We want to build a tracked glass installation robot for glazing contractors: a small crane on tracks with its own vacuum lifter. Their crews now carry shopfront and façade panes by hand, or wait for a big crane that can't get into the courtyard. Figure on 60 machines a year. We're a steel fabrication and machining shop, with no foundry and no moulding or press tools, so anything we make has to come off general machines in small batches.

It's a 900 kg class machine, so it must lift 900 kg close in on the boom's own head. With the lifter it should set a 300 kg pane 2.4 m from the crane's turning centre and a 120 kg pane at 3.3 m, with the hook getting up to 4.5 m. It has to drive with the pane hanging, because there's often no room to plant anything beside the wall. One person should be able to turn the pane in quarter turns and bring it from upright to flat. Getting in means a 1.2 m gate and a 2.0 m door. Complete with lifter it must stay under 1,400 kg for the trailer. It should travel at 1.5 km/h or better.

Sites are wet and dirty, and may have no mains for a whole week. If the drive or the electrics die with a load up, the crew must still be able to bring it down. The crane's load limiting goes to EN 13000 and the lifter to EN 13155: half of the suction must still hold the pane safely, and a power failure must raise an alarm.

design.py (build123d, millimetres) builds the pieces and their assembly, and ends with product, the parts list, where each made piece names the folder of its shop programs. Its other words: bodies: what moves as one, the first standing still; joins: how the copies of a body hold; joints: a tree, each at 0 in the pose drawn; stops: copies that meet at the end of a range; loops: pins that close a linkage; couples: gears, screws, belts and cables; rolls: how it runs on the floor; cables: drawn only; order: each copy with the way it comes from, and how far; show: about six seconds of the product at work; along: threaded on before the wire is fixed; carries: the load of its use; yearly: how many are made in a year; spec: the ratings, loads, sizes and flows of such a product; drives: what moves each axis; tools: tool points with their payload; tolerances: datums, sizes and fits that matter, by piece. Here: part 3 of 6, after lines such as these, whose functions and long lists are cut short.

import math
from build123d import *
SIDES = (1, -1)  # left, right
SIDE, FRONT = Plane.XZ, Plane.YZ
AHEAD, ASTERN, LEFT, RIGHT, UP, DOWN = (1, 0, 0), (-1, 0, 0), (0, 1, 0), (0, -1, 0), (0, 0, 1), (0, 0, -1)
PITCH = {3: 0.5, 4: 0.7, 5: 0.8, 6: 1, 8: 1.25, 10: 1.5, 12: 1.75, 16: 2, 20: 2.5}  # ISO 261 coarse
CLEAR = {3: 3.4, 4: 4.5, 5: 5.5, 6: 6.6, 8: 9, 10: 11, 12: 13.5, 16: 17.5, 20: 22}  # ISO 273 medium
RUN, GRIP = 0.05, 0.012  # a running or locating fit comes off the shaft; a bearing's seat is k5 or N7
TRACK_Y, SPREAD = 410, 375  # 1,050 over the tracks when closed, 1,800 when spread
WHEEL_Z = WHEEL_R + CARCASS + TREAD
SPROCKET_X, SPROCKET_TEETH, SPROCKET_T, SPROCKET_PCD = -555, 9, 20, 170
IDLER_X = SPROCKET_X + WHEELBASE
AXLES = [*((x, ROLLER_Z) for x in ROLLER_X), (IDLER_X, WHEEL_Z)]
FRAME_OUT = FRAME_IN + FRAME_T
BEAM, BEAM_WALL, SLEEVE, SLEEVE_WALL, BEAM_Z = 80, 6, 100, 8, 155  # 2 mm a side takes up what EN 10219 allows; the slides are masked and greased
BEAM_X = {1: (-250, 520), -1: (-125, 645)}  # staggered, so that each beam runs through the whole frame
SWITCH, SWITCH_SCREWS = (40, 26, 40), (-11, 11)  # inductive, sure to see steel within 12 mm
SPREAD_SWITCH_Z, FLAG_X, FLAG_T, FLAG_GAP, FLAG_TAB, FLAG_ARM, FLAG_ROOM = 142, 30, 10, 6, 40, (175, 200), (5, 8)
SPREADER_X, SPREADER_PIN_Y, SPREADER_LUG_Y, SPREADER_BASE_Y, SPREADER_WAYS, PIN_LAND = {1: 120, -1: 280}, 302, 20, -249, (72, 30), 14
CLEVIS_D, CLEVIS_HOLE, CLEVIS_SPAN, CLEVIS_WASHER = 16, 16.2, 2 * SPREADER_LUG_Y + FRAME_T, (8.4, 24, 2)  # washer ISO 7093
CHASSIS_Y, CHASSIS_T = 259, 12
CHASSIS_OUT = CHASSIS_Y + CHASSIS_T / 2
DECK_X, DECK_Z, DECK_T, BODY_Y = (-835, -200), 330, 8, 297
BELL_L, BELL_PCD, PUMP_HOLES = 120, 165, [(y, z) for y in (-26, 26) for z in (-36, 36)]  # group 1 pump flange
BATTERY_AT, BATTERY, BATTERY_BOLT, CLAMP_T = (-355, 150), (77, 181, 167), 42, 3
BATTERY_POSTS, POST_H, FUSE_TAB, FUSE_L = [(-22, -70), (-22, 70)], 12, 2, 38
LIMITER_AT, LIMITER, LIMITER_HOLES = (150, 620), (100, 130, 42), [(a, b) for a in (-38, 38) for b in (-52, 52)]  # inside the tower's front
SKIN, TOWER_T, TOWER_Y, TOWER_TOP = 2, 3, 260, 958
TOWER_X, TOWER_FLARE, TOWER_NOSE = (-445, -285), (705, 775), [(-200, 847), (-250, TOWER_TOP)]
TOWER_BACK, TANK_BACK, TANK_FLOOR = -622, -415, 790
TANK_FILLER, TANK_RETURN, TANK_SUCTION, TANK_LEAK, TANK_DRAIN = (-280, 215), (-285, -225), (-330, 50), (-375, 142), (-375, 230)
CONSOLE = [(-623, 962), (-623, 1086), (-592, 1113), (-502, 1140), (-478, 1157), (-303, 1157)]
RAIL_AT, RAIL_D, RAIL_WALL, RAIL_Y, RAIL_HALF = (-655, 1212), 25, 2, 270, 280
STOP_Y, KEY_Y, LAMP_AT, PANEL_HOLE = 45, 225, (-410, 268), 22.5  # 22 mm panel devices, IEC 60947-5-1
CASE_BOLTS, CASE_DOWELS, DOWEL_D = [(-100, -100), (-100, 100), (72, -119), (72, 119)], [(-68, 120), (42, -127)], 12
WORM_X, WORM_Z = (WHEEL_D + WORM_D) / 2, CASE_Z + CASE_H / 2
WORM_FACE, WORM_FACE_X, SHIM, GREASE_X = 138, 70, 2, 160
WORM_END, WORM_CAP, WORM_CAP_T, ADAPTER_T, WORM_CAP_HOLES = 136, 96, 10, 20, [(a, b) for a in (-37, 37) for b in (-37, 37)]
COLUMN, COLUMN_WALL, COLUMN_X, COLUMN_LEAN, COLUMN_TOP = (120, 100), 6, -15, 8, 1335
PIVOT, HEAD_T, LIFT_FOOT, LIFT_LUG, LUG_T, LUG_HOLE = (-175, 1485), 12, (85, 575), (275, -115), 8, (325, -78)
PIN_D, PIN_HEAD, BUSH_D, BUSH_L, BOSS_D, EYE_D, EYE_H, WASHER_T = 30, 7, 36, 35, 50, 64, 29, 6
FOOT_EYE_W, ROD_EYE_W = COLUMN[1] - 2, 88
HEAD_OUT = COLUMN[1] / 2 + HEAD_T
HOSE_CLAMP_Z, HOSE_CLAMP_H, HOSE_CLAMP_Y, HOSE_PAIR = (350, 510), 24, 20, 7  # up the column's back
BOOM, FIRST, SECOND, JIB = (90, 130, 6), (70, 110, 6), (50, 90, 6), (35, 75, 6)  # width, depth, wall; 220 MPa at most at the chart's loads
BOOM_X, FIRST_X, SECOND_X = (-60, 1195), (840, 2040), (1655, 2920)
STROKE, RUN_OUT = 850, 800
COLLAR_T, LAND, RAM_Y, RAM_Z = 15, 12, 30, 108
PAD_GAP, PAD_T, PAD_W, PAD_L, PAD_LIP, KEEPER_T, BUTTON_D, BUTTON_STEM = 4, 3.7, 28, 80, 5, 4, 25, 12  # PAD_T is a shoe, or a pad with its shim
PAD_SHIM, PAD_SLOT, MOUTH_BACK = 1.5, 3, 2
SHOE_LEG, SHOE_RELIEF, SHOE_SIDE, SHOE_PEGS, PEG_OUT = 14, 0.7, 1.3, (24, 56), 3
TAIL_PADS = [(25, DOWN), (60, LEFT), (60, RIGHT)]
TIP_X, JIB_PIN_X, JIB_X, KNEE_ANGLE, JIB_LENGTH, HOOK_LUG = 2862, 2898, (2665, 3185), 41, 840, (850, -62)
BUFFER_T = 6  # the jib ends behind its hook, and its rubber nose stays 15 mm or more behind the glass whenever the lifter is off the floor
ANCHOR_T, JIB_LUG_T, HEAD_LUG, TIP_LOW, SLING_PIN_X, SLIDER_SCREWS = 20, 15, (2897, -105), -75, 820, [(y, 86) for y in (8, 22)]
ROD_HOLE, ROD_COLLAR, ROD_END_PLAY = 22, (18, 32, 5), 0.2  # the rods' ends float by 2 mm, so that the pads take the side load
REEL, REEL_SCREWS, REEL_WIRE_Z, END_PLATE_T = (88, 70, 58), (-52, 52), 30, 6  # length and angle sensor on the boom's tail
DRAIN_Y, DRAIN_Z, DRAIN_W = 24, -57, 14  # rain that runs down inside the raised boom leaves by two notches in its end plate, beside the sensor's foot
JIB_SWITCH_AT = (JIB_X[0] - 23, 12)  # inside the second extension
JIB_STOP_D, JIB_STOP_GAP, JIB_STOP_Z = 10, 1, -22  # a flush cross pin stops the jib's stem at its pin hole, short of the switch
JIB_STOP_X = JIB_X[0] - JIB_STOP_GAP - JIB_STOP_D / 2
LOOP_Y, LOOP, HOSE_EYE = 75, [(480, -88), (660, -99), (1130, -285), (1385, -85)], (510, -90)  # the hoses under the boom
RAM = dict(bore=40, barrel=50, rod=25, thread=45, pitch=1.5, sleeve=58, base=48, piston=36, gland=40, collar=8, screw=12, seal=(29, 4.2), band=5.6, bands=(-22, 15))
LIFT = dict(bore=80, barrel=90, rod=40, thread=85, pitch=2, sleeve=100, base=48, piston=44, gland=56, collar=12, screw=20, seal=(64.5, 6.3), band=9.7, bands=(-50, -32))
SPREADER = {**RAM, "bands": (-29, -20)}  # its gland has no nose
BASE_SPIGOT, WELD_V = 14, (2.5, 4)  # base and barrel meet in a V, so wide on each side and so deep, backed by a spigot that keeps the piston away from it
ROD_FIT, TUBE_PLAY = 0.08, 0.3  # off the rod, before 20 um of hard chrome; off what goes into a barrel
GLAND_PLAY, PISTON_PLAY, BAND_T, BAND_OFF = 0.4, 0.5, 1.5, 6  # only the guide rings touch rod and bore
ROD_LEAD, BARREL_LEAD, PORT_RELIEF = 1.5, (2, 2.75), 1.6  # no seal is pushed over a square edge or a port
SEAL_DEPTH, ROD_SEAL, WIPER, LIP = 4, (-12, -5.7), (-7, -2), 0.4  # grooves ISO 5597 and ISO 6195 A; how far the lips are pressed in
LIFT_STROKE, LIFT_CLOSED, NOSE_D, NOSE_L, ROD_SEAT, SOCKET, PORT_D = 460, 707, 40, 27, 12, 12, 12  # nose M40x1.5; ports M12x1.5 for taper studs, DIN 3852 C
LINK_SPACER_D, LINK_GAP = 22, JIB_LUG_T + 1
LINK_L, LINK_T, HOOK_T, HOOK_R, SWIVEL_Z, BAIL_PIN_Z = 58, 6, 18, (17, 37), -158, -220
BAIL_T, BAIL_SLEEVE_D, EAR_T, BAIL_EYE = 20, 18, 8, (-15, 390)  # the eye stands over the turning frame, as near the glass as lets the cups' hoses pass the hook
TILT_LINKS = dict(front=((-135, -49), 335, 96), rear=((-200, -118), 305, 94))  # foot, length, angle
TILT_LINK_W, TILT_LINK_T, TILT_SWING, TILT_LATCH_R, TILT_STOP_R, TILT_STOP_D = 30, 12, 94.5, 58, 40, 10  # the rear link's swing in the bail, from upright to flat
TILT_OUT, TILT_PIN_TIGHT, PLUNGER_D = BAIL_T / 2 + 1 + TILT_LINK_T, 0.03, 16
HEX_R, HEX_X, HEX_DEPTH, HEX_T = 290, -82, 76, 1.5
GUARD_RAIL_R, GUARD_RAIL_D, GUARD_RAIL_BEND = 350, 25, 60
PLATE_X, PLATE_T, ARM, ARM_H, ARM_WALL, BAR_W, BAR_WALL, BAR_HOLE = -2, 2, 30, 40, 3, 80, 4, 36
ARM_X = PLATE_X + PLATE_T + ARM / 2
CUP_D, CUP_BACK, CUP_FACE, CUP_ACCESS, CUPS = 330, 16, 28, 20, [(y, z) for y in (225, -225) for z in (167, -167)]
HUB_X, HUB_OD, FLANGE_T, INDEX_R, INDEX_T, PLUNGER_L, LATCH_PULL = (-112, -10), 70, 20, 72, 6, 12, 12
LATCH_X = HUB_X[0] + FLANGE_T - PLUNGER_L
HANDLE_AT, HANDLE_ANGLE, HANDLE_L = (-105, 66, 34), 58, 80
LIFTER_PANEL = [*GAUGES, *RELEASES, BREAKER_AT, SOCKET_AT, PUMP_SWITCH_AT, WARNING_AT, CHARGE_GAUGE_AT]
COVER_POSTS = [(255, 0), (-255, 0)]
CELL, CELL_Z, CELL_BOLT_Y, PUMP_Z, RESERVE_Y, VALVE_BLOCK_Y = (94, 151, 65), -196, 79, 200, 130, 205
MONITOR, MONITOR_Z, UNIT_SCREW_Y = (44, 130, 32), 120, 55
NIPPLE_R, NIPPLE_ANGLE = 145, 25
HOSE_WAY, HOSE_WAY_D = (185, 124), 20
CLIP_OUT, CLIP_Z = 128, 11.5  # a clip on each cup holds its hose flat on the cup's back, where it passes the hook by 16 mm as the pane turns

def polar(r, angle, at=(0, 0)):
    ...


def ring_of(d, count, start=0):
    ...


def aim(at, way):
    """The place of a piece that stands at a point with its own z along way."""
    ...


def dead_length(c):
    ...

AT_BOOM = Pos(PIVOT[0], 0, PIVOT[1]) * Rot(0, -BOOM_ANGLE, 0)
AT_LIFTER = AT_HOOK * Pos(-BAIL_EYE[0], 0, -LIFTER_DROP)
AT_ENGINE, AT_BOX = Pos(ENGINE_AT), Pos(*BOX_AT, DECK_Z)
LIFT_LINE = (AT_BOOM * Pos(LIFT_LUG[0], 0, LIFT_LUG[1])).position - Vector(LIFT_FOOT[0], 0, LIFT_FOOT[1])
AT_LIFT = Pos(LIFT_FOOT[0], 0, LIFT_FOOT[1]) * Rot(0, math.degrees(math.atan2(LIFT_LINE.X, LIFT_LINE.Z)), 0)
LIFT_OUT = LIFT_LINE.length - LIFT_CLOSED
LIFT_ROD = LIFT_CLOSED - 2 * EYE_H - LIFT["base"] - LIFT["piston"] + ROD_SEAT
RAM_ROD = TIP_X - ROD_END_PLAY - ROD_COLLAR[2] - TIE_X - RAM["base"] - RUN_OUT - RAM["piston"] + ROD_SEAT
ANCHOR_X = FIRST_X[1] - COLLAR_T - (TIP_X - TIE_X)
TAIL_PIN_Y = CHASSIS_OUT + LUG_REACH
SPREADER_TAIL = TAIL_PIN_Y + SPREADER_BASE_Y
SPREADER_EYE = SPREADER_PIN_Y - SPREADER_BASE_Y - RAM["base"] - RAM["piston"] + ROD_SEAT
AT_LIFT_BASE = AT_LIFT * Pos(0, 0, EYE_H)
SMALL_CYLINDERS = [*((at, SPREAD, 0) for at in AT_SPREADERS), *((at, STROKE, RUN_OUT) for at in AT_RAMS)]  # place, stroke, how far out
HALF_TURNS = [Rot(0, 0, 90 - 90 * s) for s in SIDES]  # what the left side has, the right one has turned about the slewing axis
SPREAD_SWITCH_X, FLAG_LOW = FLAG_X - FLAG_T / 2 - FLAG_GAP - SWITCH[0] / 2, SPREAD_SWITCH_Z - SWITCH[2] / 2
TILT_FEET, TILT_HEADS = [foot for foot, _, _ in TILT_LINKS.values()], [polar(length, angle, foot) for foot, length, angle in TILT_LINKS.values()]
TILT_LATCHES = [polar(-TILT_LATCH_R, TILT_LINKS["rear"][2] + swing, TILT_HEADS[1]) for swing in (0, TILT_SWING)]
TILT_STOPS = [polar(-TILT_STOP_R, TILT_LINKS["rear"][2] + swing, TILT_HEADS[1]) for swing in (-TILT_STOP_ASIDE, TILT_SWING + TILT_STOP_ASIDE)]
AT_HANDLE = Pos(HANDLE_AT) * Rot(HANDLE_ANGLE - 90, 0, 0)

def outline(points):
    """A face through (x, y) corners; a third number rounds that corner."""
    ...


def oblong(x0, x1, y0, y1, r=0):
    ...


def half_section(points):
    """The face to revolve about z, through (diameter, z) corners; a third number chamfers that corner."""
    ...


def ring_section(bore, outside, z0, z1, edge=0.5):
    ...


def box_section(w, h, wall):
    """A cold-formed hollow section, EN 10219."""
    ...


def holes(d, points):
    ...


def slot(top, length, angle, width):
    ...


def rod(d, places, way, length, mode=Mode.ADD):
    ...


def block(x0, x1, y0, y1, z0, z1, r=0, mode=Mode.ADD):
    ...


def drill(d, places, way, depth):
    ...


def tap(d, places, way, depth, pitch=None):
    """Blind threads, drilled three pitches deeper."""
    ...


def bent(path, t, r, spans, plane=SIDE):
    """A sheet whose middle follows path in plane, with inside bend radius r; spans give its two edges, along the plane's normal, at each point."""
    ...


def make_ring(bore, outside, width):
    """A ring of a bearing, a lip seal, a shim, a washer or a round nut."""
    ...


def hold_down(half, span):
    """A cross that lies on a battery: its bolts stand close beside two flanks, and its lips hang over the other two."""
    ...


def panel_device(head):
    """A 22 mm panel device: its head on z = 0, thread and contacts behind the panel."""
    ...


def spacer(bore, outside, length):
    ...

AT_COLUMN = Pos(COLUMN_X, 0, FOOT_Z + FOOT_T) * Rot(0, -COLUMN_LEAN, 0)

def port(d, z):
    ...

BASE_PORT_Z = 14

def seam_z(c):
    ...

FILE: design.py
def cylinder_base(c):
    d, length, seam, spigot, tail = c["barrel"], c["base"], seam_z(c), c["bore"] - TUBE_PLAY, -SPREADER_TAIL - PIN_LAND
    back = [(0, tail), (c["rod"], tail, 1), (c["rod"], 0)] if c is SPREADER else [(0, 0)]
    with BuildPart() as part:
        revolve(half_section([*back, (d, 0, 1), (d, seam - WELD_V[0]), (d - 2 * WELD_V[1], seam), (spigot, seam), (spigot, length, 0.8), (0, length)]), Axis.Z)
        port(d, BASE_PORT_Z)
        drill(4, [(d / 2 - 11.5, 0, length)], DOWN, length - BASE_PORT_Z)
        if c is RAM:
            tap(12, [(0, 0, 0)], UP, 18)
        if c is SPREADER:
            drill(CLEVIS_HOLE, [(0, -c["rod"] / 2, -SPREADER_TAIL)], LEFT, c["rod"])
    return part.part


def sleeve_length(c):
    return c["gland"] + 16


def thread_length(c):
    return c["gland"] - 25


def cylinder_sleeve(c):
    """z = 0 is the face on which the gland seats. The port opens into a relief."""
    low, thread, run, relief = -sleeve_length(c), c["thread"], -thread_length(c), c["bore"] + PORT_RELIEF
    with BuildPart() as part:
        revolve(half_section([(c["barrel"] + 0.2, low), (c["sleeve"], low, 0.5), (c["sleeve"], 0, 0.5), (thread, 0), (thread, run), (thread + 0.6, run), (thread + 0.6, run - 4), (c["bore"], run - 4, 1),
                              (c["bore"], 13 - c["gland"]), (relief, 11 - c["gland"]), (relief, low + SOCKET), (c["barrel"] + 0.2, low + SOCKET)]), Axis.Z)
        drill(PORT_D, [(c["sleeve"] / 2, 0, 5 - c["gland"])], ASTERN, c["sleeve"] / 2)
    return part.part


def barrel_length(c, stroke):
    return dead_length(c) + stroke - sleeve_length(c) + SOCKET - seam_z(c)


def cylinder_barrel(c, stroke):
    """Bevelled for the base's weld and led in for the piston. It is honed to H9 after the head sleeve is welded on."""
    bore, d, length = c["bore"], c["barrel"], barrel_length(c, stroke)
    with BuildPart() as part:
        revolve(half_section([(bore, 0), (d - 2 * WELD_V[1], 0), (d, WELD_V[0]), (d, length), (bore + BARREL_LEAD[0], length), (bore, length - BARREL_LEAD[1])]), Axis.Z)
    return part.part


def gland_top(c):
    return c["collar"] + NOSE_L * (c is RAM)


def static_seal_z(c):
    return 15.5 - c["gland"]


def cylinder_gland(c):
    """The telescope's has a nose M40x1.5 by which the cylinder is mounted."""
    land, thread, run, top, bore, z = c["bore"] - 0.06, c["thread"], -thread_length(c), gland_top(c), c["rod"] + GLAND_PLAY, static_seal_z(c)
    nose = [(NOSE_D - 2.4, c["collar"]), (NOSE_D - 2.4, c["collar"] + 3), (NOSE_D, c["collar"] + 3), (NOSE_D, top, 1)] if c is RAM else []
    seal, band, mouth = c["rod"] + 2 * SEAL_DEPTH, c["rod"] + 2 * BAND_T, c["rod"] + 5.5
    wiper = [(mouth, top), (mouth, top + WIPER[1]), (seal, top + WIPER[1]), (seal, top + WIPER[0]), (bore, top + WIPER[0])]
    rings = sorted([(*ROD_SEAL, seal), *((low, low + c["band"], band) for low in c["bands"])], reverse=True)
    grooves = [p for low, high, d in rings for p in ((bore, high), (d, high), (d, low), (bore, low))]
    with BuildPart() as part:
        revolve(half_section([(bore, -c["gland"], 0.5), (land - 8, -c["gland"], 0.5), (land - 8, 10 - c["gland"]), (land, 10 - c["gland"], 0.8), (land, z - 1.7), (c["bore"] - 4.1, z - 1.7), (c["bore"] - 4.1, z + 1.7), (land, z + 1.7),
                              (land, run), (thread, run, 1), (thread, -4), (thread - 1.6 * c["pitch"], -4), (thread - 1.6 * c["pitch"], 0), (c["sleeve"], 0), (c["sleeve"], c["collar"], 0.5), *nose, *wiper, *grooves]), Axis.Z)
        for s in SIDES:
            drill(5, [(0, s * c["sleeve"] / 2, c["collar"] / 2)], (0, -s, 0), 4)  # for a hook spanner
    return part.part


def piston_bands(c):
    return c["piston"] / 2 - BAND_OFF - c["band"], c["piston"] / 2 + BAND_OFF


def cylinder_piston(c):
    """It bottoms on a land that leaves the oil way open, and has a seal of its own in the rod's socket."""
    d, length, head, recess, land, bore = c["bore"] - PISTON_PLAY, c["piston"], c["screw"] + 1, 1.5 * c["screw"] + 2, 0.65 * c["bore"], c["rod"]
    (root, wide), inner = c["seal"], length - ROD_SEAT / 2
    rings = sorted([((length - wide) / 2, (length + wide) / 2, root), *((low, low + c["band"], c["bore"] - 2 * BAND_T) for low in piston_bands(c))])
    grooves = [p for low, high, floor in rings for p in ((d, low), (floor, low), (floor, high), (d, high))]
    socket = [(bore, length, 0.5), (bore, inner + 2), (bore + 5, inner + 2), (bore + 5, inner - 2), (bore, inner - 2), (bore, length - ROD_SEAT)]
    with BuildPart() as part:
        revolve(half_section([(recess, 0, 0.5), (land, 0), (land, 1), (d, 1, 1), *grooves, (d, length, 1), *socket,
                              (CLEAR[c["screw"]], length - ROD_SEAT), (CLEAR[c["screw"]], head), (recess, head)]), Axis.Z)
    return part.part


def make_rod_seal(c):
    """A U-cup, whose lips face the oil."""
    inner, outer, (low, high) = c["rod"], c["rod"] + 2 * SEAL_DEPTH, ROD_SEAL
    with BuildPart() as part:
        revolve(half_section([(inner + 0.2, high), (outer - 0.2, high), (outer + 2 * LIP, low + 1.5), (outer - 2, low + 0.2), (inner + SEAL_DEPTH, low + 3), (inner + 2, low + 0.2), (inner - 2 * LIP, low + 1.5)]), Axis.Z)
    return part.part


def make_wiper(c):
    """z = 0 is the gland's face, beyond which its lip scrapes the rod."""
    inner, outer, (low, high) = c["rod"], c["rod"] + 2 * SEAL_DEPTH, WIPER
    with BuildPart() as part:
        revolve(half_section([(inner + 1, low), (outer + LIP, low), (outer + LIP, high), (inner + 5, high), (inner + 4, 0), (inner + 1, 2), (inner - 2 * LIP, 2), (inner + 1, high)]), Axis.Z)
    return part.part


def make_piston_seal(c):
    """z = 0 is its middle."""
    (root, wide), bore = c["seal"], c["bore"]
    half = wide / 2 - 0.2
    with BuildPart() as part:
        revolve(half_section([(root - 2 * LIP, -half, 1), (bore + 2 * LIP, -half, 1), (bore + 2 * LIP, half, 1), (root - 2 * LIP, half, 1)]), Axis.Z)
    return part.part


def make_rod_guide(c):
    return make_ring(c["rod"], c["rod"] + 2 * BAND_T, c["band"] - 0.1)


def make_piston_guide(c):
    return make_ring(c["bore"] - 2 * BAND_T, c["bore"] - ROD_FIT, c["band"] - 0.1)


def make_cylinder_base():
    return cylinder_base(RAM)


def make_spreader_base():
    return cylinder_base(SPREADER)


def make_lift_cylinder_base():
    return cylinder_base(LIFT)


def make_cylinder_head_sleeve():
    return cylinder_sleeve(RAM)


def make_lift_head_sleeve():
    return cylinder_sleeve(LIFT)


def make_cylinder_gland():
    return cylinder_gland(RAM)


def make_spreader_gland():
    return cylinder_gland(SPREADER)


def make_lift_gland():
    return cylinder_gland(LIFT)


def make_piston():
    return cylinder_piston(RAM)


def make_lift_piston():
    return cylinder_piston(LIFT)


def make_spreader_barrel():
    return cylinder_barrel(RAM, SPREAD)


def make_telescope_barrel():
    return cylinder_barrel(RAM, STROKE)


def make_lift_barrel():
    return cylinder_barrel(LIFT, LIFT_STROKE)


def rod_section(c, length):
    return half_section([(0, 0), (c["rod"] - ROD_FIT, 0, ROD_LEAD), (c["rod"] - ROD_FIT, length, ROD_LEAD), (0, length)])


def make_spreader_rod():
    with BuildPart() as part:
        revolve(rod_section(RAM, SPREADER_EYE + PIN_LAND), Axis.Z)
        tap(12, [(0, 0, 0)], UP, 22)
        drill(CLEVIS_HOLE, [(0, -RAM["rod"] / 2, SPREADER_EYE)], LEFT, RAM["rod"])
    return part.part


def make_telescope_rod():
    with BuildPart() as part:
        revolve(rod_section(RAM, RAM_ROD), Axis.Z)
        tap(12, [(0, 0, 0)], UP, 22)
        tap(12, [(0, 0, RAM_ROD)], DOWN, 23)
    return part.part


def make_lift_rod():
    with BuildPart() as part:
        revolve(rod_section(LIFT, LIFT_ROD), Axis.Z)
        tap(20, [(0, 0, 0)], UP, 33)
    return part.part


def cylinder_eye(width):
    """A cross tube along y, with a flat for the weld."""
    with BuildPart() as part:
        revolve(Plane.XZ * ring_section(BUSH_D, EYE_D, -width / 2, width / 2), Axis.Y)
        block(-EYE_D / 2, EYE_D / 2, -width / 2, width / 2, EYE_H, EYE_D / 2, mode=Mode.SUBTRACT)
    return part.part


def make_foot_eye():
    return cylinder_eye(FOOT_EYE_W)


def make_rod_eye():
    return cylinder_eye(ROD_EYE_W)


def make_elbow():
    """Taper stud M12x1.5, 24 degree cone."""
    with BuildPart() as part:
        block(-8.5, 8.5, -8.5, 8.5, 0, 22, 3)
        rod(PORT_D, [(0, 0, 0)], DOWN, 8)
        rod(14, [(0, 0, 13)], AHEAD, 28)
    return part.part


VALVE_PIPE, VALVE_THROUGH, VALVE_INLETS = (68, 0, 17), [(68, s * 11, 32) for s in SIDES], [(x, 36, 23) for x in (8, 32)]


def make_holding_valve():
    """Both hoses come in at its side, or by the two upper ports; a pipe goes on to the rod end."""
    with BuildPart() as part:
        block(-12, 52, -20, 20, 5, 40, 3)
        rod(19, [(0, 0, 0)], UP, 5)
        rod(PORT_D, [(0, 0, 0)], DOWN, 8)
        rod(12, [VALVE_PIPE, *VALVE_THROUGH], ASTERN, 16)
        rod(12, VALVE_INLETS, RIGHT, 16)
        rod(20, [(28, 0, 40)], UP, 15)
    return part.part


# Boom

def tail_pads(section, tail):
    w, h, _ = section
    return [aim((tail + x, way[1] * w / 2, way[2] * h / 2), way) for x, way in TAIL_PADS]


def mouth_pads(inner, mouth):
    """Above, right and left."""
    return [Pos(mouth, 0, 0) * Rot(90 * k, 0, 0) * Pos(0, 0, inner[1 - k % 2] / 2) for k in (0, 1, 3)]


def tail_pegs(section, tail):
    return [aim((tail + x, 0, section[1] / 2), UP) for x in SHOE_PEGS]


def mouth_pegs(outer, mouth):
    return [aim((mouth - PAD_L + x, 0, outer[2] - outer[1] / 2), UP) for x in SHOE_PEGS]


def shoe_places(inner, tail, mouth):
    return [Pos(tail, 0, inner[1] / 2), Pos(mouth - PAD_L, 0, PAD_T - PAD_GAP - inner[1] / 2) * Rot(180, 0, 0)]


PAD_SCREW_Z = PAD_GAP + BOOM[2] + LAND / 2


def pad_screw_holes(inner):
    return [(p.Y, p.Z) for p in ((at * Pos(0, 0, PAD_SCREW_Z)).position for at in mouth_pads(inner, 0))]


def tube_window(section):
    """The plate hangs on the tube's top for welding."""
    w, h, wall = section
    with Locations((0, -0.2)):
        RectangleRounded(w + 0.4, h + 0.4, 2 * wall, mode=Mode.SUBTRACT)


def make_boom():
    """Like the first extension, it ends inside its collar, clear of the shims' bends."""
    with BuildPart() as part:
        extrude(FRONT.offset(BOOM_X[0]) * box_section(*BOOM), amount=BOOM_X[1] - BOOM_X[0] - MOUTH_BACK)
        drill(BOSS_D, [(0, -BOOM[0] / 2, 0)], LEFT, BOOM[0])
        drill(BUTTON_STEM, [at.position for at in mouth_pegs(BOOM, BOOM_X[1])], DOWN, BOOM[2])
    return part.part


def make_boom_end_plate():
    w, h, _ = BOOM
    with BuildPart() as part:
        with BuildSketch(FRONT):
            add(oblong(3 - w / 2, w / 2 - 3, 3 - h / 2, h / 2 - 3, 9))
            holes(6, [(0, z) for z in REEL_SCREWS])
            holes(12, [(0, REEL_WIRE_Z)])
            for s in SIDES:
                slot((s * DRAIN_Y, DRAIN_Z), DRAIN_W, 90, DRAIN_W)
        extrude(amount=-END_PLATE_T)
    return part.part


def make_boom_sensor():
    """A sprung cable reel with an inclinometer; its x points up across the boom, and z back from the end plate."""
    h, w, l = REEL
    with BuildPart() as part:
        block(-h / 2, h / 2, -w / 2, w / 2, 0, l, 14)
        block(REEL_SCREWS[0] - 8, REEL_SCREWS[1] + 8, -14, 14, 0, 5, 6)
        drill(CLEAR[6], [(x, 0, 0) for x in REEL_SCREWS], UP, 5)
    return part.part


def make_pivot_boss():
    return spacer(BUSH_D, BOSS_D - 0.2, FOOT_EYE_W)


def make_boom_lug():
    x, z = LIFT_LUG
    with BuildPart() as part:
        with BuildSketch(SIDE):
            add(outline([(140, -25, 8), (450, -25, 8), (450, -58, 10), (x + 28, z - 36, 36), (x - 36, z - 36, 36), (140, -64, 10)]))
            holes(PIN_D, [LIFT_LUG])
            holes(12, [LUG_HOLE])
        extrude(amount=LUG_T / 2, both=True)
    return part.part


def make_hose_eye():
    y, z, flank = LOOP_Y, HOSE_EYE[1], BOOM[0] / 2
    with BuildPart() as part:
        with BuildSketch(FRONT):
            add(outline([(flank, -10), (flank, z - 35, 32), (y + 35, z - 35, 32), (y + 35, z + 25, 32), (flank + 10, -10, 5)]))
            holes(48, [(y, z)])
        extrude(amount=COLUMN_WALL / 2, both=True)
    return part.part


def make_rod_anchor():
    with BuildPart() as part:
        with BuildSketch(FRONT):
            add(outline([(-59, 0, 4), (59, 0, 4), (59, 81, 16), (-14, RAM_Z + 26, 20), (-59, RAM_Z + 26, 20)]))
            tube_window(BOOM)
            holes(ROD_HOLE, [(-RAM_Y, RAM_Z)])
        extrude(amount=-ANCHOR_T)
    return part.part


def make_boom_collar():
    w, h, _ = BOOM
    with BuildPart() as part:
        with BuildSketch(FRONT):
            add(oblong(-w / 2 - LAND, w / 2 + LAND, -h / 2 - LAND - 6, h / 2 + LAND, 18))
            tube_window(BOOM)
            holes(5, pad_screw_holes(FIRST))
        extrude(amount=-COLLAR_T)
    return part.part


JIB_SWITCH_HOLES = [(JIB_SWITCH_AT[0] + x - SECOND_X[0], SECOND[0] / 2, JIB_SWITCH_AT[1]) for x in SWITCH_SCREWS]
SMALL_COUNTERSINK = 2.24 * 5  # ISO 10642 M5


def extension(section, ends):
    length = ends[1] - ends[0]
    with BuildPart() as part:
        extrude(FRONT * box_section(*section), amount=length - MOUTH_BACK * (section is FIRST))
        with Locations(*tail_pads(section, 0), *tail_pegs(section, 0), *mouth_pegs(section, length) * (section is FIRST)):
            Cylinder(BUTTON_STEM / 2, 2 * section[2] + 2, mode=Mode.SUBTRACT)
        if section is SECOND:
            drill(16.5, [(JIB_PIN_X - ends[0], -section[0] / 2, 0)], LEFT, section[0])
            drill(JIB_STOP_D, [(JIB_STOP_X - ends[0], -section[0] / 2, JIB_STOP_Z)], LEFT, section[0])
            with Locations(*(aim(at, LEFT) for at in JIB_SWITCH_HOLES)):
                CounterSinkHole(CLEAR[5] / 2, SMALL_COUNTERSINK / 2, section[2], 90)
    return part.part


def make_first_extension():
    return extension(FIRST, FIRST_X)


def make_second_extension():
    return extension(SECOND, SECOND_X)


def make_first_collar():
    y, z, top = FIRST[0] / 2 + LAND, FIRST[1] / 2 + LAND, RAM_Z + 33
    with BuildPart() as part:
        with BuildSketch(FRONT):
            add(outline([(-y, -z - 6, 16), (y, -z - 6, 16), (y, 50, 20), (64, 85, 20), (64, top, 28), (-58, top, 28), (-58, 85, 20), (-y, 50, 20)]))
            tube_window(FIRST)
            holes(5, pad_screw_holes(SECOND))
            holes(CLEAR[12], [(-RAM_Y, RAM_Z)])
            holes(NOSE_D + 0.5, [(RAM_Y, RAM_Z)])
        extrude(amount=-COLLAR_T)
    return part.part


def make_tie_plate():
    with BuildPart() as part:
        with BuildSketch(FRONT):
            add(outline([(-64, RAM_Z - 30, 16), (58, RAM_Z - 30, 16), (58, RAM_Z + 33, 28), (-64, RAM_Z + 33, 28)]))
            holes(NOSE_D + 0.5, [(-RAM_Y, RAM_Z)])
            holes(CLEAR[12], [(RAM_Y, RAM_Z)])
            holes(5, SLIDER_SCREWS)
        extrude(amount=-COLLAR_T)
    return part.part


def make_tie_slider():
    with BuildPart() as part:
        with BuildSketch(FRONT):
            add(oblong(0, 30, BOOM[1] / 2 + 0.2, 94, 2))
            holes(CLEAR[5], SLIDER_SCREWS)
        extrude(amount=-10)
    return part.part


def make_tip_collar():
    """Carries the second rod, and backs the head lug."""
    with BuildPart() as part:
        with BuildSketch(FRONT):
            add(outline([(-39, TIP_LOW, 20), (39, TIP_LOW, 20), (39, 50, 20), (RAM_Y + 27, RAM_Z + 26, 20), (RAM_Y - 22, RAM_Z + 26, 20), (-39, 57, 14)]))
            tube_window(SECOND)
            holes(ROD_HOLE, [(RAM_Y, RAM_Z)])
        extrude(amount=ANCHOR_T)
    return part.part


def make_head_lug():
    """The 900 kg point: with the jib off, the hook's links hang here as they do on the jib's lug."""
    (x, z), collar, floor = HEAD_LUG, TIP_X + ANCHOR_T, -SECOND[1] / 2
    with BuildPart() as part:
        with BuildSketch(SIDE):
            add(outline([(TIP_X + 2, TIP_LOW), (x - 29, z - 30, 26), (x + 31, z - 30, 26), (SECOND_X[1] - 2, floor), (collar + 5, floor), (collar, floor - 5), (collar, TIP_LOW)]))
            holes(LINK_SPACER_D + 4, [HEAD_LUG])
        extrude(amount=JIB_LUG_T / 2, both=True)
    return part.part


def make_rod_collar():
    """Two of them, clamped nose to nose by the rod's screw, slide in their plate; z = 0 is under the flange."""
    nose, flange, t = ROD_COLLAR
    low = -ANCHOR_T / 2 - ROD_END_PLAY
    with BuildPart() as part:
        revolve(half_section([(12.5, low), (nose, low, 0.3), (nose, 0), (flange, 0), (flange, t, 0.5), (12.5, t)]), Axis.Z)
    return part.part


def shoe_faces(inner):
    """Half the width of a shoe's channel, of its outside, and of the relief that keeps the load off the middle of the walls."""
    play = (PAD_GAP - PAD_T) / 2
    return inner[0] / 2 + play, inner[0] / 2 + PAD_GAP - SHOE_SIDE, inner[0] / 2 - 2 * inner[2]


def wear_shoe(inner):
    """It wraps two corners of the inner tube, whose face is z = 0, and bears beside those of the outer one."""
    (channel, outside, relief), wall = shoe_faces(inner), inner[2]
    half = [(channel, 0, 2 * wall), (channel, -SHOE_LEG), (outside, -SHOE_LEG), (outside, PAD_T, wall), (relief, PAD_T), (relief, PAD_T - SHOE_RELIEF)]
    with BuildPart() as part:
        extrude(FRONT * outline(half + [(-y, *rest) for y, *rest in half[::-1]]), amount=PAD_L)
        drill(BUTTON_STEM + 0.5, [(x, 0, 0) for x in SHOE_PEGS], UP, PAD_T)
    return part.part


def make_first_shoe():
    return wear_shoe(FIRST)


def make_second_shoe():
    return wear_shoe(SECOND)


def make_shoe_peg():
    with BuildPart() as part:
        revolve(half_section([(0, -BOOM[2]), (BUTTON_STEM + 0.1, -BOOM[2], 0.4), (BUTTON_STEM + 0.1, PEG_OUT, 0.4), (0, PEG_OUT)]), Axis.Z)
    return part.part


PAD_TOP, PAD_NOTCH = PAD_SCREW_Z + 6, PAD_SCREW_Z - CLEAR[5] / 2 - PAD_SLOT


def make_mouth_pad():
    """z = 0 is the inner tube's face. The notch in its lip takes the screw behind a shim of any thickness."""
    gap, back = PAD_GAP - PAD_T, PAD_GAP - PAD_SHIM
    with BuildPart() as part:
        extrude(SIDE * outline([(-PAD_L, gap), (PAD_LIP, gap), (PAD_LIP, PAD_TOP), (0, PAD_TOP), (0, back), (-PAD_L, back)]), amount=PAD_W / 2, both=True)
        block(0, PAD_LIP, -CLEAR[5] / 2, CLEAR[5] / 2, PAD_NOTCH, PAD_TOP, mode=Mode.SUBTRACT)
    return part.part


def make_pad_shim():
    """It lies between a pad and the outer tube; the pad's screw holds its lip on the collar, x = 0."""
    middle = PAD_GAP - PAD_SHIM / 2
    with BuildPart() as part:
        add(bent([(PAD_SHIM - PAD_L, middle), (PAD_SHIM / 2, middle), (PAD_SHIM / 2, PAD_TOP)], PAD_SHIM, PAD_SHIM, (-PAD_W / 2, PAD_W / 2)))
        drill(CLEAR[5], [(0, 0, PAD_SCREW_Z)], AHEAD, PAD_SHIM)
    return part.part


def pad_keeper(inner):
    """Lies over the ends of the side pads, which the sliding tube drags outward."""
    y, z, wide = inner[0] / 2 + 1, inner[1] / 2 + 1, PAD_SCREW_Z + 6
    with BuildPart() as part:
        with BuildSketch(FRONT):
            add(outline([(-y, 18, 2), (-y - wide, 18, 6), (-y - wide, -z - wide, 22), (y + wide, -z - wide, 22), (y + wide, 18, 6), (y, 18, 2), (y, -z, 6), (-y, -z, 6)]))
            holes(CLEAR[5], pad_screw_holes(inner)[1:])
        extrude(amount=KEEPER_T)
    return part.part


def make_boom_pad_keeper():
    return pad_keeper(FIRST)


def make_extension_pad_keeper():
    return pad_keeper(SECOND)


def make_tail_pad():
    """It stands on its shims, z = 0. Once the tubes are nested it is shut in, and cannot drop out."""
    stem, head = -BOOM[2], PAD_T - PAD_SHIM
    with BuildPart() as part:
        revolve(half_section([(0, stem), (BUTTON_STEM + 0.1, stem, 0.6), (BUTTON_STEM + 0.1, 0), (BUTTON_D, 0), (BUTTON_D, head, 0.8), (0, head)]), Axis.Z)
    return part.part


# Fly jib; the origin of stem, arm and gusset is the knee

def make_jib_stem():
    with BuildPart() as part:
        extrude(FRONT.offset(30) * box_section(*JIB), amount=JIB_X[0] - JIB_X[1] - 30)
        split(bisect_by=Plane(Rot(0, 90 + KNEE_ANGLE / 2, 0)), keep=Keep.BOTTOM)
        drill(16.5, [(JIB_PIN_X - JIB_X[1], -JIB[0] / 2, 0)], LEFT, JIB[0])
    return part.part

def make_jib_arm():
    with BuildPart() as part:
        extrude(FRONT.offset(-30) * box_section(*JIB), amount=JIB_LENGTH + 30)
        split(bisect_by=Plane(Rot(0, 90 - KNEE_ANGLE / 2, 0)), keep=Keep.TOP)
        drill(DOWEL_D, [(SLING_PIN_X, 0, JIB[1] / 2)], DOWN, JIB[2])
    return part.part


def make_jib_buffer():
    """A plug whose ribs are squeezed by the tube; x = 0 is the tube's end."""
    w, h, wall = JIB
    with BuildPart() as part:
        for grown, x0, x1 in ((wall - 0.5, 0, BUFFER_T), (-0.5, -12, 0), *((0.5, x, x + 1.5) for x in (-11, -7.5, -4))):
            y, z = w / 2 - wall + grown, h / 2 - wall + grown
            extrude(FRONT.offset(x0) * oblong(-y, y, -z, z, wall + grown), amount=x1 - x0)
        fillet(part.faces().sort_by(Axis.X)[-1].edges(), 3)
    return part.part


def make_jib_gusset():
    crook = (-JIB[1] / 2 * math.tan(math.radians(KNEE_ANGLE / 2)), -JIB[1] / 2)
    back, front = polar(115, 180, crook), polar(125, -KNEE_ANGLE, crook)
    with BuildPart() as part:
        extrude(SIDE * outline([back, (*crook, 10), front, polar(8, -KNEE_ANGLE - 90, front), (*polar(30, -110, crook), 120), polar(8, -90, back)]), amount=LUG_T / 2, both=True)
    return part.part


def make_jib_lug():
    x, z = HOOK_LUG
    with BuildPart() as part:
        with BuildSketch(SIDE):
            add(outline([(x - 85, -JIB[1] / 2), (x + 27, -JIB[1] / 2, 20), (x + 25, z - 28, 24), (x - 20, z - 28, 24)]))
            holes(LINK_SPACER_D + 4, [(x, z + 2)])
        extrude(amount=JIB_LUG_T / 2, both=True)
    return part.part


def make_hook_link():
    with BuildPart() as part:
        with BuildSketch(SIDE):
            with Locations((0, -LINK_L / 2)):
                SlotCenterToCenter(LINK_L, 36, rotation=90)
            holes(16.5, [(0, 0), (0, -LINK_L)])
        extrude(amount=LINK_T / 2, both=True)
    return part.part


def make_link_spacer():
    return spacer(16.5, LINK_SPACER_D, LINK_GAP)


def make_swivel_eye():
    top, floor = LINK_SPACER_D / 2 - LINK_L, SWIVEL_Z + 44
    with BuildPart() as part:
        with BuildSketch(SIDE):
            add(oblong(-26, 26, floor - 14, top + 13, 24))
            add(outline([(-14, floor, 2), (14, floor, 2), (14, top, 13), (-14, top, 13)]), mode=Mode.SUBTRACT)
        extrude(amount=7, both=True)
        revolve(half_section([(0, SWIVEL_Z + 0.2), (36, SWIVEL_Z + 0.2, 4), (36, floor, 4), (0, floor)]), Axis.Z)
        drill(16.1, [(0, 0, SWIVEL_Z)], UP, 44)
    return part.part


def make_hook():
    (inner, outer), floor = HOOK_R, SWIVEL_Z + 44
    centre = (0, BAIL_PIN_Z + inner - BAIL_SLEEVE_D / 2)
    with BuildPart() as part:
        with BuildSketch(SIDE):
            with Locations(centre):
                Circle(outer)
                Circle(inner, mode=Mode.SUBTRACT)
            add(outline([centre, polar(70, 125, centre), polar(70, 185, centre)]), mode=Mode.SUBTRACT)
            add(outline([polar(30, 120, centre), polar(34, 120, centre), polar(34, 190, centre), polar(30, 190, centre)]))  # safety latch
        extrude(amount=HOOK_T / 2, both=True)
        revolve(half_section([(0, SWIVEL_Z - 22), (HOOK_T - 1, SWIVEL_Z - 22), (28, SWIVEL_Z), (16, SWIVEL_Z), (16, floor), (24, floor), (24, floor + 10, 2), (0, floor + 10)]), Axis.Z)
    return part.part


# Vacuum lifter; the origin is on the hub's axis

def make_bail():
    """The latch's pin rides on its lobe, from the hole for upright to the one for flat."""
    x, z = BAIL_EYE
    with BuildPart() as part:
        with BuildSketch(SIDE):
            add(outline([(-258, 142, 16), (-232, 106, 14), (-144, 114, 70), (-142, 250, 40), (x - 52, z - 45, 6), (x - 58, z - 8, 6), (-182, 316, 40), (-244, 202, 24)]))
            holes(CLEVIS_HOLE, TILT_HEADS)
            holes(10.3, TILT_LATCHES)
            holes(TILT_STOP_D, TILT_STOPS)
        extrude(amount=BAIL_T / 2, both=True)
    return part.part


def make_bail_ear():
    x, z = BAIL_EYE
    with BuildPart() as part:
        with BuildSketch(SIDE):
            add(outline([(x - 96, z - 82, 6), (x - 40, z - 30, 20), (x + 16, z - 22, 18), (x + 22, z + 14, 18), (x - 8, z + 22, 24), (x - 116, z - 52, 6)]))
            holes(12.5, [BAIL_EYE])
        extrude(amount=EAR_T / 2, both=True)
    return part.part


def tilt_link(name):
    """Its x runs from foot to head."""
    length = TILT_LINKS[name][1]
    with BuildPart() as part:
        with BuildSketch(SIDE):
            with Locations((length / 2, 0)):
                SlotCenterToCenter(length, TILT_LINK_W)
            holes(CLEVIS_D, [(0, 0), (length, 0)])
            if name == "rear":
                holes(PLUNGER_D, [(length - TILT_LATCH_R, 0)])
        extrude(amount=TILT_LINK_T / 2, both=True)
    return part.part


def make_front_tilt_link():
    return tilt_link("front")


def make_rear_tilt_link():
    return tilt_link("rear")


def make_bail_sleeve():
    return spacer(12.5, BAIL_SLEEVE_D, BAIL_T)


def make_hub_housing():
    return spacer(BUSH_D, HUB_OD, HUB_X[1] - HUB_X[0])


def make_tilt_fin():
    with BuildPart() as part:
        with BuildSketch(SIDE):
            add(outline([(HUB_X[0], -26), (-152, -26, 22), (-228, -115, 20), (-206, -143, 20), (HUB_X[0], -120)]))
            holes(CLEVIS_HOLE, TILT_FEET)
        extrude(amount=BAIL_T / 2, both=True)
    return part.part


def make_hub_flange():
    """Its tail carries the fin, and its lobe the plunger and the handle."""
    handle = HANDLE_AT[1:]
    with BuildPart() as part:
        with BuildSketch(FRONT.offset(HUB_X[0])):
            add(outline([(-50, 50, 49), (-50, -60, 60), (-22, -128, 12), (22, -128, 12), (50, -38, 30), (INDEX_R + 20, -20, 14), (*polar(31, HANDLE_ANGLE - 90, handle), 14), (*polar(30, HANDLE_ANGLE + 90, handle), 40)]))
            holes(HUB_OD + 0.3, [(0, 0)])
            holes(PLUNGER_D, [(INDEX_R, 0)])
        extrude(amount=FLANGE_T)
        drill(24, [(HUB_X[0], INDEX_R, 0)], AHEAD, FLANGE_T - PLUNGER_L)
        with Locations(AT_HANDLE):
            for d, depth in ((8, 14), (8 - PITCH[8], 18)):
                Cylinder(d / 2, depth, align=(Align.CENTER, Align.CENTER, Align.MAX), mode=Mode.SUBTRACT)
    return part.part


def make_hub_handle():
    with BuildPart() as part:
        revolve(half_section([(0, -11), (8, -11, 0.6), (8, 0), (10, 0), (10, 8), (7, 10), (7, HANDLE_L), (0, HANDLE_L)]), Axis.Z)
        with Locations((0, 0, HANDLE_L)):
            Sphere(8)
    return part.part


def make_plunger_body():
    with BuildPart() as part:
        revolve(half_section([(10.05, -PLUNGER_L), (PLUNGER_D, -PLUNGER_L), (PLUNGER_D, 0), (22, 0), (22, 28, 1), (6.05, 28), (6.05, 20), (10.05, 20)]), Axis.Z)
    return part.part


def make_plunger_pin():
    with BuildPart() as part:
        revolve(half_section([(0, -PLUNGER_L - LATCH_PULL), (10, -PLUNGER_L - LATCH_PULL, 1), (10, 20 - LATCH_PULL), (6, 20 - LATCH_PULL), (6, 28), (18, 28), (18, 40), (32, 46), (32, 56, 4), (0, 58)]), Axis.Z)
    return part.part


def make_hub_spindle():
    """z is the lifter's x."""
    d, seat = PIN_D - RUN, PLATE_X + PLATE_T
    with BuildPart() as part:
        revolve(half_section([(0, HUB_X[0] - 0.3), (d, HUB_X[0] - 0.3, 1.5), (d, HUB_X[1]), (50, HUB_X[1], 0.5), (50, seat), (BAR_HOLE - 0.2, seat), (BAR_HOLE - 0.2, seat + ARM + 6, 1), (0, seat + ARM + 6)]), Axis.Z)
        tap(12, [(0, 0, HUB_X[0] - 0.3)], UP, 22)
    return part.part


def make_centre_bar():
    with BuildPart() as part:
        extrude(box_section(ARM, BAR_W, BAR_WALL), amount=CUPS[0][1] - ARM_H / 2, both=True)
        drill(BAR_HOLE, [(-ARM / 2, 0, 0)], AHEAD, ARM)
    return part.part


def make_cup_arm():
    with BuildPart() as part:
        extrude(SIDE * box_section(ARM, ARM_H, ARM_WALL), amount=CUPS[0][0] + 25, both=True)
        drill(CLEAR[12], [(0, s * CUPS[0][0], 0) for s in SIDES], AHEAD, ARM / 2)
        drill(CUP_ACCESS, [(0, s * CUPS[0][0], 0) for s in SIDES], ASTERN, ARM / 2)
    return part.part


STANDOFFS, INDEX_HOLES, STANDOFF_D = ring_of(2 * INDEX_R, 4, 45), ring_of(2 * INDEX_R, 4), 25
UNIT_SCREWS = [*((s * UNIT_SCREW_Y, z) for z in (PUMP_Z, MONITOR_Z) for s in SIDES), *((s * RESERVE_Y, z) for s in SIDES for z in (70, -70)), *((s * VALVE_BLOCK_Y, z) for s in SIDES for z in (30, -30))]
CELL_SCREWS = [(s * CELL_BOLT_Y, CELL_Z) for s in SIDES]
HOSE_WAYS = [(s * HOSE_WAY[0], e * HOSE_WAY[1]) for s in SIDES for e in SIDES]
RAIL_CORNERS = [polar(GUARD_RAIL_R, a) for a in (0, -60, -120, 180)]
RAIL_END = polar(0.72 * GUARD_RAIL_R, 120, RAIL_CORNERS[0])


def make_back_plate():
    r = GUARD_RAIL_R + 5
    top = polar(0.73 * r, 120, (r, 0))
    with BuildPart() as part:
        with BuildSketch(FRONT):
            add(outline([(*top, 6), *((*polar(r, a), GUARD_RAIL_BEND) for a in (0, -60, -120, 180)), (-top[0], top[1], 6)]))
            holes(50.6, [(0, 0)])
            holes(CUP_ACCESS, CUPS)
            holes(CLEAR[8], STANDOFFS + COVER_POSTS)
            holes(CLEAR[6], UNIT_SCREWS + CELL_SCREWS)
            holes(HOSE_WAY_D, HOSE_WAYS)
            holes(26, [at for a in (30, -30, -90, -150, 150) for along in (-120, -75, 75, 120) if (at := polar(along, a + 90, polar(271, a)))[1] < 205])
        extrude(amount=PLATE_T)
    return part.part


def make_guard_rail():
    with BuildPart() as part:
        with BuildLine(FRONT) as path:
            FilletPolyline(RAIL_END, *RAIL_CORNERS, (-RAIL_END[0], RAIL_END[1]), radius=GUARD_RAIL_BEND)
        with BuildSketch(Plane(path.line @ 0, z_dir=path.line % 0)):
            Circle(GUARD_RAIL_D / 2)
            holes(GUARD_RAIL_D - 2 * RAIL_WALL, [(0, 0)])
        sweep()
    return part.part


STANDOFF_L = PLATE_X - HEX_X - HEX_T


def make_standoff():
    with BuildPart() as part:
        revolve(half_section([(0, 0), (STANDOFF_D, 0, 0.5), (STANDOFF_D, STANDOFF_L, 0.5), (0, STANDOFF_L)]), Axis.Z)
        tap(8, [(0, 0, 0)], UP, 16)
        tap(8, [(0, 0, STANDOFF_L)], DOWN, 16)
    return part.part


def make_lifter_cover():
    """A six-sided tray; its x points up and its z toward the pane."""
    wall = HEX_R * math.cos(math.radians(30)) - HEX_T / 2
    flat = wall - 2.5 * HEX_T
    half = flat * math.tan(math.radians(30)) - 1
    with BuildPart() as part:
        with BuildSketch():
            RegularPolygon(flat, 6, major_radius=False, rotation=30)
            holes(HUB_OD + 6, [(0, 0)])
            holes(CLEAR[8], [(z, -y) for y, z in STANDOFFS + COVER_POSTS])
            holes(13, INDEX_HOLES)
            holes(PANEL_HOLE, [(z, -y) for y, z in LIFTER_PANEL])
        extrude(amount=HEX_T)
        with PolarLocations(0, 6):
            add(bent([(flat - 5, HEX_T / 2), (wall, HEX_T / 2), (wall, HEX_DEPTH)], HEX_T, 2 * HEX_T, (-half, half)))
    return part.part


COUNTERSINK = 2.24 * 8  # ISO 10642 M8


def make_index_ring():
    with BuildPart() as part:
        with BuildSketch(FRONT):
            Circle(INDEX_R + 22)
            holes(HUB_OD + 6, [(0, 0)])
            holes(10.3, INDEX_HOLES)
        extrude(amount=-INDEX_T)
        with Locations(*(aim((-INDEX_T, y, z), ASTERN) for y, z in STANDOFFS)):
            CounterSinkHole(CLEAR[8] / 2, COUNTERSINK / 2, INDEX_T, 90)
    return part.part


def make_suction_cup():
    with BuildPart() as part:
        revolve(half_section([(0, 0), (40, 0), (40, CUP_BACK - 3), (70, CUP_BACK), (CUP_D - 45, CUP_BACK), (CUP_D - 24, CUP_FACE - 6), (CUP_D, CUP_FACE + 4), (CUP_D - 6, CUP_FACE + 6), (CUP_D - 40, CUP_FACE), (0, CUP_FACE)]), Axis.Z)
        rod(8, [(NIPPLE_R, 0, CUP_BACK - 1)], ASTERN, 30)
        with Locations(*(Rot(0, 0, s * NIPPLE_ANGLE) * Pos(CLIP_OUT, s * (CUPS[0][1] - HOSE_WAY[1]), CLIP_Z) for s in SIDES)):
            Box(10, 11, 10)
            Cylinder(3.1, 10, rotation=(0, 90, 0), mode=Mode.SUBTRACT)
        drill(12, [(0, 0, 0)], UP, 20)
    return part.part


def make_lifter_battery():
    with BuildPart() as part:
        block(-CELL[0] / 2, CELL[0] / 2, -CELL[1] / 2, CELL[1] / 2, 0, CELL[2], 4)
        fillet(part.edges().group_by(Axis.Z)[-1], 3)
        rod(6, [(CELL[0] / 2, s * 50, 50) for s in SIDES], AHEAD, 6)
    return part.part


def make_lifter_battery_clamp():
    return hold_down(CELL_BOLT_Y, CELL[0])


def make_vacuum_pump():
    with BuildPart() as part:
        block(-15, 15, -68, 68, 0, 12, 4)
        block(-30, 30, 5, 70, 12, 62, 8)
        block(-34, 34, 2, 72, 62, 76, 12)
        rod(54, [(0, 5, 39)], RIGHT, 85)
        drill(6, [(0, y, 0) for y, _ in UNIT_SCREWS[:2]], UP, 11)
    return part.part


def make_vacuum_monitor():
    """Two sensors, their electronics and a 9 V battery in one case."""
    h, w, deep = MONITOR
    with BuildPart() as part:
        block(-h / 2, h / 2, -w / 2, w / 2, 0, deep, 5)
        fillet(part.edges().group_by(Axis.Z)[-1], 2)
        drill(6, [(0, s * UNIT_SCREW_Y, 0) for s in SIDES], UP, 11)
    return part.part


def make_reserve_tank():
    with BuildPart() as part:
        with Locations(aim((0, 0, 36), AHEAD)):
            add(Solid.revolve(half_section([(0, -100), (60, -100, 10), (60, 100, 10), (0, 100)]), 360, Axis.Z))
        rod(18, [(x, 0, 0) for x in (-70, 70)], UP, 14)
        drill(6, [(x, 0, 0) for x in (-70, 70)], UP, 11)
    return part.part


def make_vacuum_block():
    """One circuit's check valve, release valve, filter bowl and vacuum switch."""
    with BuildPart() as part:
        block(-45, 45, -20, 20, 0, 26, 3)
        rod(28, [(-22, 0, 26)], UP, 32)
        rod(26, [(22, 0, 26)], UP, 30)
        block(4, 44, -9, 9, 56, 74, 2)
        drill(6, [(x, 0, 0) for x in (-30, 30)], UP, 11)
    return part.part


def make_vacuum_gauge():
    return panel_device([(54, 0), (54, 12, 2), (46, 12), (46, 10), (0, 10)])


def make_low_device():
    """Breaker, socket, switch, lamp and battery gauge stay under the links as the frame turns."""
    return panel_device([(30, 0), (30, 6, 1), (22, 6), (22, 12, 2), (0, 12)])


def at_axles(y, axles=AXLES, play=0):
    """Both ends of the roller and idler axles, y from the track's middle, pointing away from it; the idler's stand further out by play."""
    return [aim((x, s * TRACK_Y + e * (y + play * (x == IDLER_X)), z), (0, e, 0)) for s in SIDES for x, z in axles for e in SIDES]


def on_sides(points, y):
    """Places at (x, z) on both flanks, pointing outward."""
    return [aim((x, s * y, z), (0, s, 0)) for s in SIDES for x, z in points]


def on_level(points, z, way=UP):
    return [aim((x, y, z), way) for x, y in points]


def on_lifter(points, x, way):
    return [AT_LIFTER * aim((x, y, z), way) for y, z in points]


def cylinder_end(at, c, stroke):
    """The face on which a cylinder's gland seats."""
    return at * Pos(0, 0, dead_length(c) + stroke)


def head_port(at, c, stroke):
    return cylinder_end(at, c, stroke) * aim((c["sleeve"] / 2, 0, 5 - c["gland"]), AHEAD) * Rot(0, 0, 180)


def base_port(at, c):
    return at * aim((c["barrel"] / 2, 0, BASE_PORT_Z), AHEAD)


AT_DRIVES = on_sides([(SPROCKET_X, WHEEL_Z)], TRACK_Y)
AT_WORM = aim((WORM_X, 0, WORM_Z), LEFT)
AT_SLEW_MOTOR = AT_WORM * Pos(0, 0, WORM_FACE + ADAPTER_T)
WORM_PHASE = -90  # a groove faces the wheel
AT_BELL = AT_ENGINE * aim((0, 0, 0), AHEAD)
AT_PUMP = AT_BELL * Pos(0, 0, BELL_L)
HEADS = [cylinder_end(at, RAM, stroke) for at, stroke, _ in SMALL_CYLINDERS]
PISTONS = [at * Pos(0, 0, RAM["base"] + out) for at, _, out in SMALL_CYLINDERS]
LIFT_HEAD, LIFT_PISTON = cylinder_end(AT_LIFT_BASE, LIFT, LIFT_STROKE), AT_LIFT_BASE * Pos(0, 0, LIFT["base"] + LIFT_OUT)
AT_ROD_EYE = AT_LIFT * Pos(0, 0, LIFT_LINE.length)
ELBOWS = [*(head_port(at, RAM, stroke) for at, stroke, _ in SMALL_CYLINDERS), head_port(AT_LIFT_BASE, LIFT, LIFT_STROKE)]
HOLDING_VALVES = [*(base_port(at, RAM) for at, _, _ in SMALL_CYLINDERS), base_port(AT_LIFT_BASE, LIFT)]
PINS = [(Pos(PIVOT[0], 0, PIVOT[1]), HEAD_OUT), (Pos(LIFT_FOOT[0], 0, LIFT_FOOT[1]), HEAD_OUT), (Pos(AT_ROD_EYE.position), BOOM[0] / 2 + LUG_T)]  # place, half the span
MOUTH_PADS = [AT_BOOM * at for at in mouth_pads(FIRST, BOOM_X[1]) + mouth_pads(SECOND, FIRST_X[1])]
TAIL_PADS_AT = [AT_BOOM * at for at in tail_pads(FIRST, FIRST_X[0]) + tail_pads(SECOND, SECOND_X[0])]
# The middles of the pins, with z toward the head: the spreaders' rods, their tails and the jib; the tilt links' feet and heads
CLEVISES = [*(aim((SPREADER_X[s], s * y, BEAM_Z), AHEAD) for y in (SPREADER_PIN_Y, -TAIL_PIN_Y) for s in SIDES), AT_BOOM * aim((JIB_PIN_X, 0, 0), RIGHT)]
TILT_PINS = [AT_LIFTER * aim((x, 0, z), RIGHT) for x, z in TILT_FEET + TILT_HEADS]
PIN_TIPS = [at * aim((0, 0, -half), DOWN) for pins, half in ((CLEVISES, CLEVIS_SPAN / 2), (TILT_PINS, TILT_OUT)) for at in pins]
SPREADER_LUGS = [aim((SPREADER_X[s] + e * SPREADER_LUG_Y, s * y, BEAM_Z), (0, -s, 0)) for y in (TRACK_Y - FRAME_OUT, -CHASSIS_OUT) for s in SIDES for e in SIDES]
SHOE_PEG_PLACES = [AT_BOOM * at for at in mouth_pegs(BOOM, BOOM_X[1]) + tail_pegs(FIRST, FIRST_X[0]) + mouth_pegs(FIRST, FIRST_X[1]) + tail_pegs(SECOND, SECOND_X[0])]
ROD_COLLARS = [AT_BOOM * aim((x + s * e * (ANCHOR_T / 2 + ROD_END_PLAY), -s * RAM_Y, RAM_Z), (s * e, 0, 0)) for s, x in zip(SIDES, (ANCHOR_X - ANCHOR_T / 2, TIP_X + ANCHOR_T / 2)) for e in SIDES]  # on the rod's side, on the screw's
AT_REEL = AT_BOOM * aim((BOOM_X[0] - END_PLATE_T, 0, 0), ASTERN)
AT_JIB_SWITCH = AT_BOOM * Pos(JIB_SWITCH_AT[0], SECOND[0] / 2 - SECOND[2], JIB_SWITCH_AT[1])
AT_SLEEVES = [Pos(BEAM_X[s][k], 0, BEAM_Z) * turn for k in (0, 1) for s, turn in zip(SIDES, HALF_TURNS)]
SPREAD_SWITCHES = [turn * Pos(SPREAD_SWITCH_X, CHASSIS_Y - CHASSIS_T / 2, SPREAD_SWITCH_Z) for turn in HALF_TURNS]
AT_WORM_CAP = aim((WORM_X, -WORM_FACE, WORM_Z), RIGHT)
AT_LIMITER = aim((TOWER_X[1] - 1.5 * TOWER_T, *LIMITER_AT), ASTERN)
HOSE_CLAMPS = [AT_COLUMN * aim((-COLUMN[0] / 2, 0, z), ASTERN) for z in HOSE_CLAMP_Z]
POST_Z = DECK_Z + BATTERY[2] + POST_H
PLUS, MINUS = ((BATTERY_AT[0] + x, BATTERY_AT[1] + y) for x, y in BATTERY_POSTS)
LINK_OUT = LINK_GAP / 2 + LINK_T
LATCHES = [AT_LIFTER * aim((TILT_LATCHES[0][0], TILT_OUT, TILT_LATCHES[0][1]), LEFT), AT_LIFTER * aim((LATCH_X, INDEX_R, 0), ASTERN)]
AT_TILT_LINKS = [[AT_LIFTER * Pos(x, s * (TILT_OUT - TILT_LINK_T / 2), z) * Rot(0, -angle, 0) for s in SIDES] for (x, z), _, angle in TILT_LINKS.values()]
AT_CUPS = [at * Rot(0, 0, -math.copysign(90 - math.copysign(NIPPLE_ANGLE, z), y)) for at, (y, z) in zip(on_lifter(CUPS, ARM_X + ARM / 2, AHEAD), CUPS)]
RAIL_PLUGS = [*on_sides([RAIL_AT], RAIL_HALF), *(AT_LIFTER * Pos(PLATE_X - GUARD_RAIL_D / 2, s * RAIL_END[0], RAIL_END[1]) * Rot(30 * s, 0, 0) for s in SIDES)]
CONSOLE_TOP = CONSOLE[-1][1] + SKIN / 2
AT_BOSSES = [*on_level([TANK_FILLER, TANK_RETURN], TOWER_TOP), *on_level([TANK_SUCTION, TANK_LEAK, TANK_DRAIN], TANK_FLOOR, DOWN)]


def many(piece, places):
    return [at * piece for at in places]
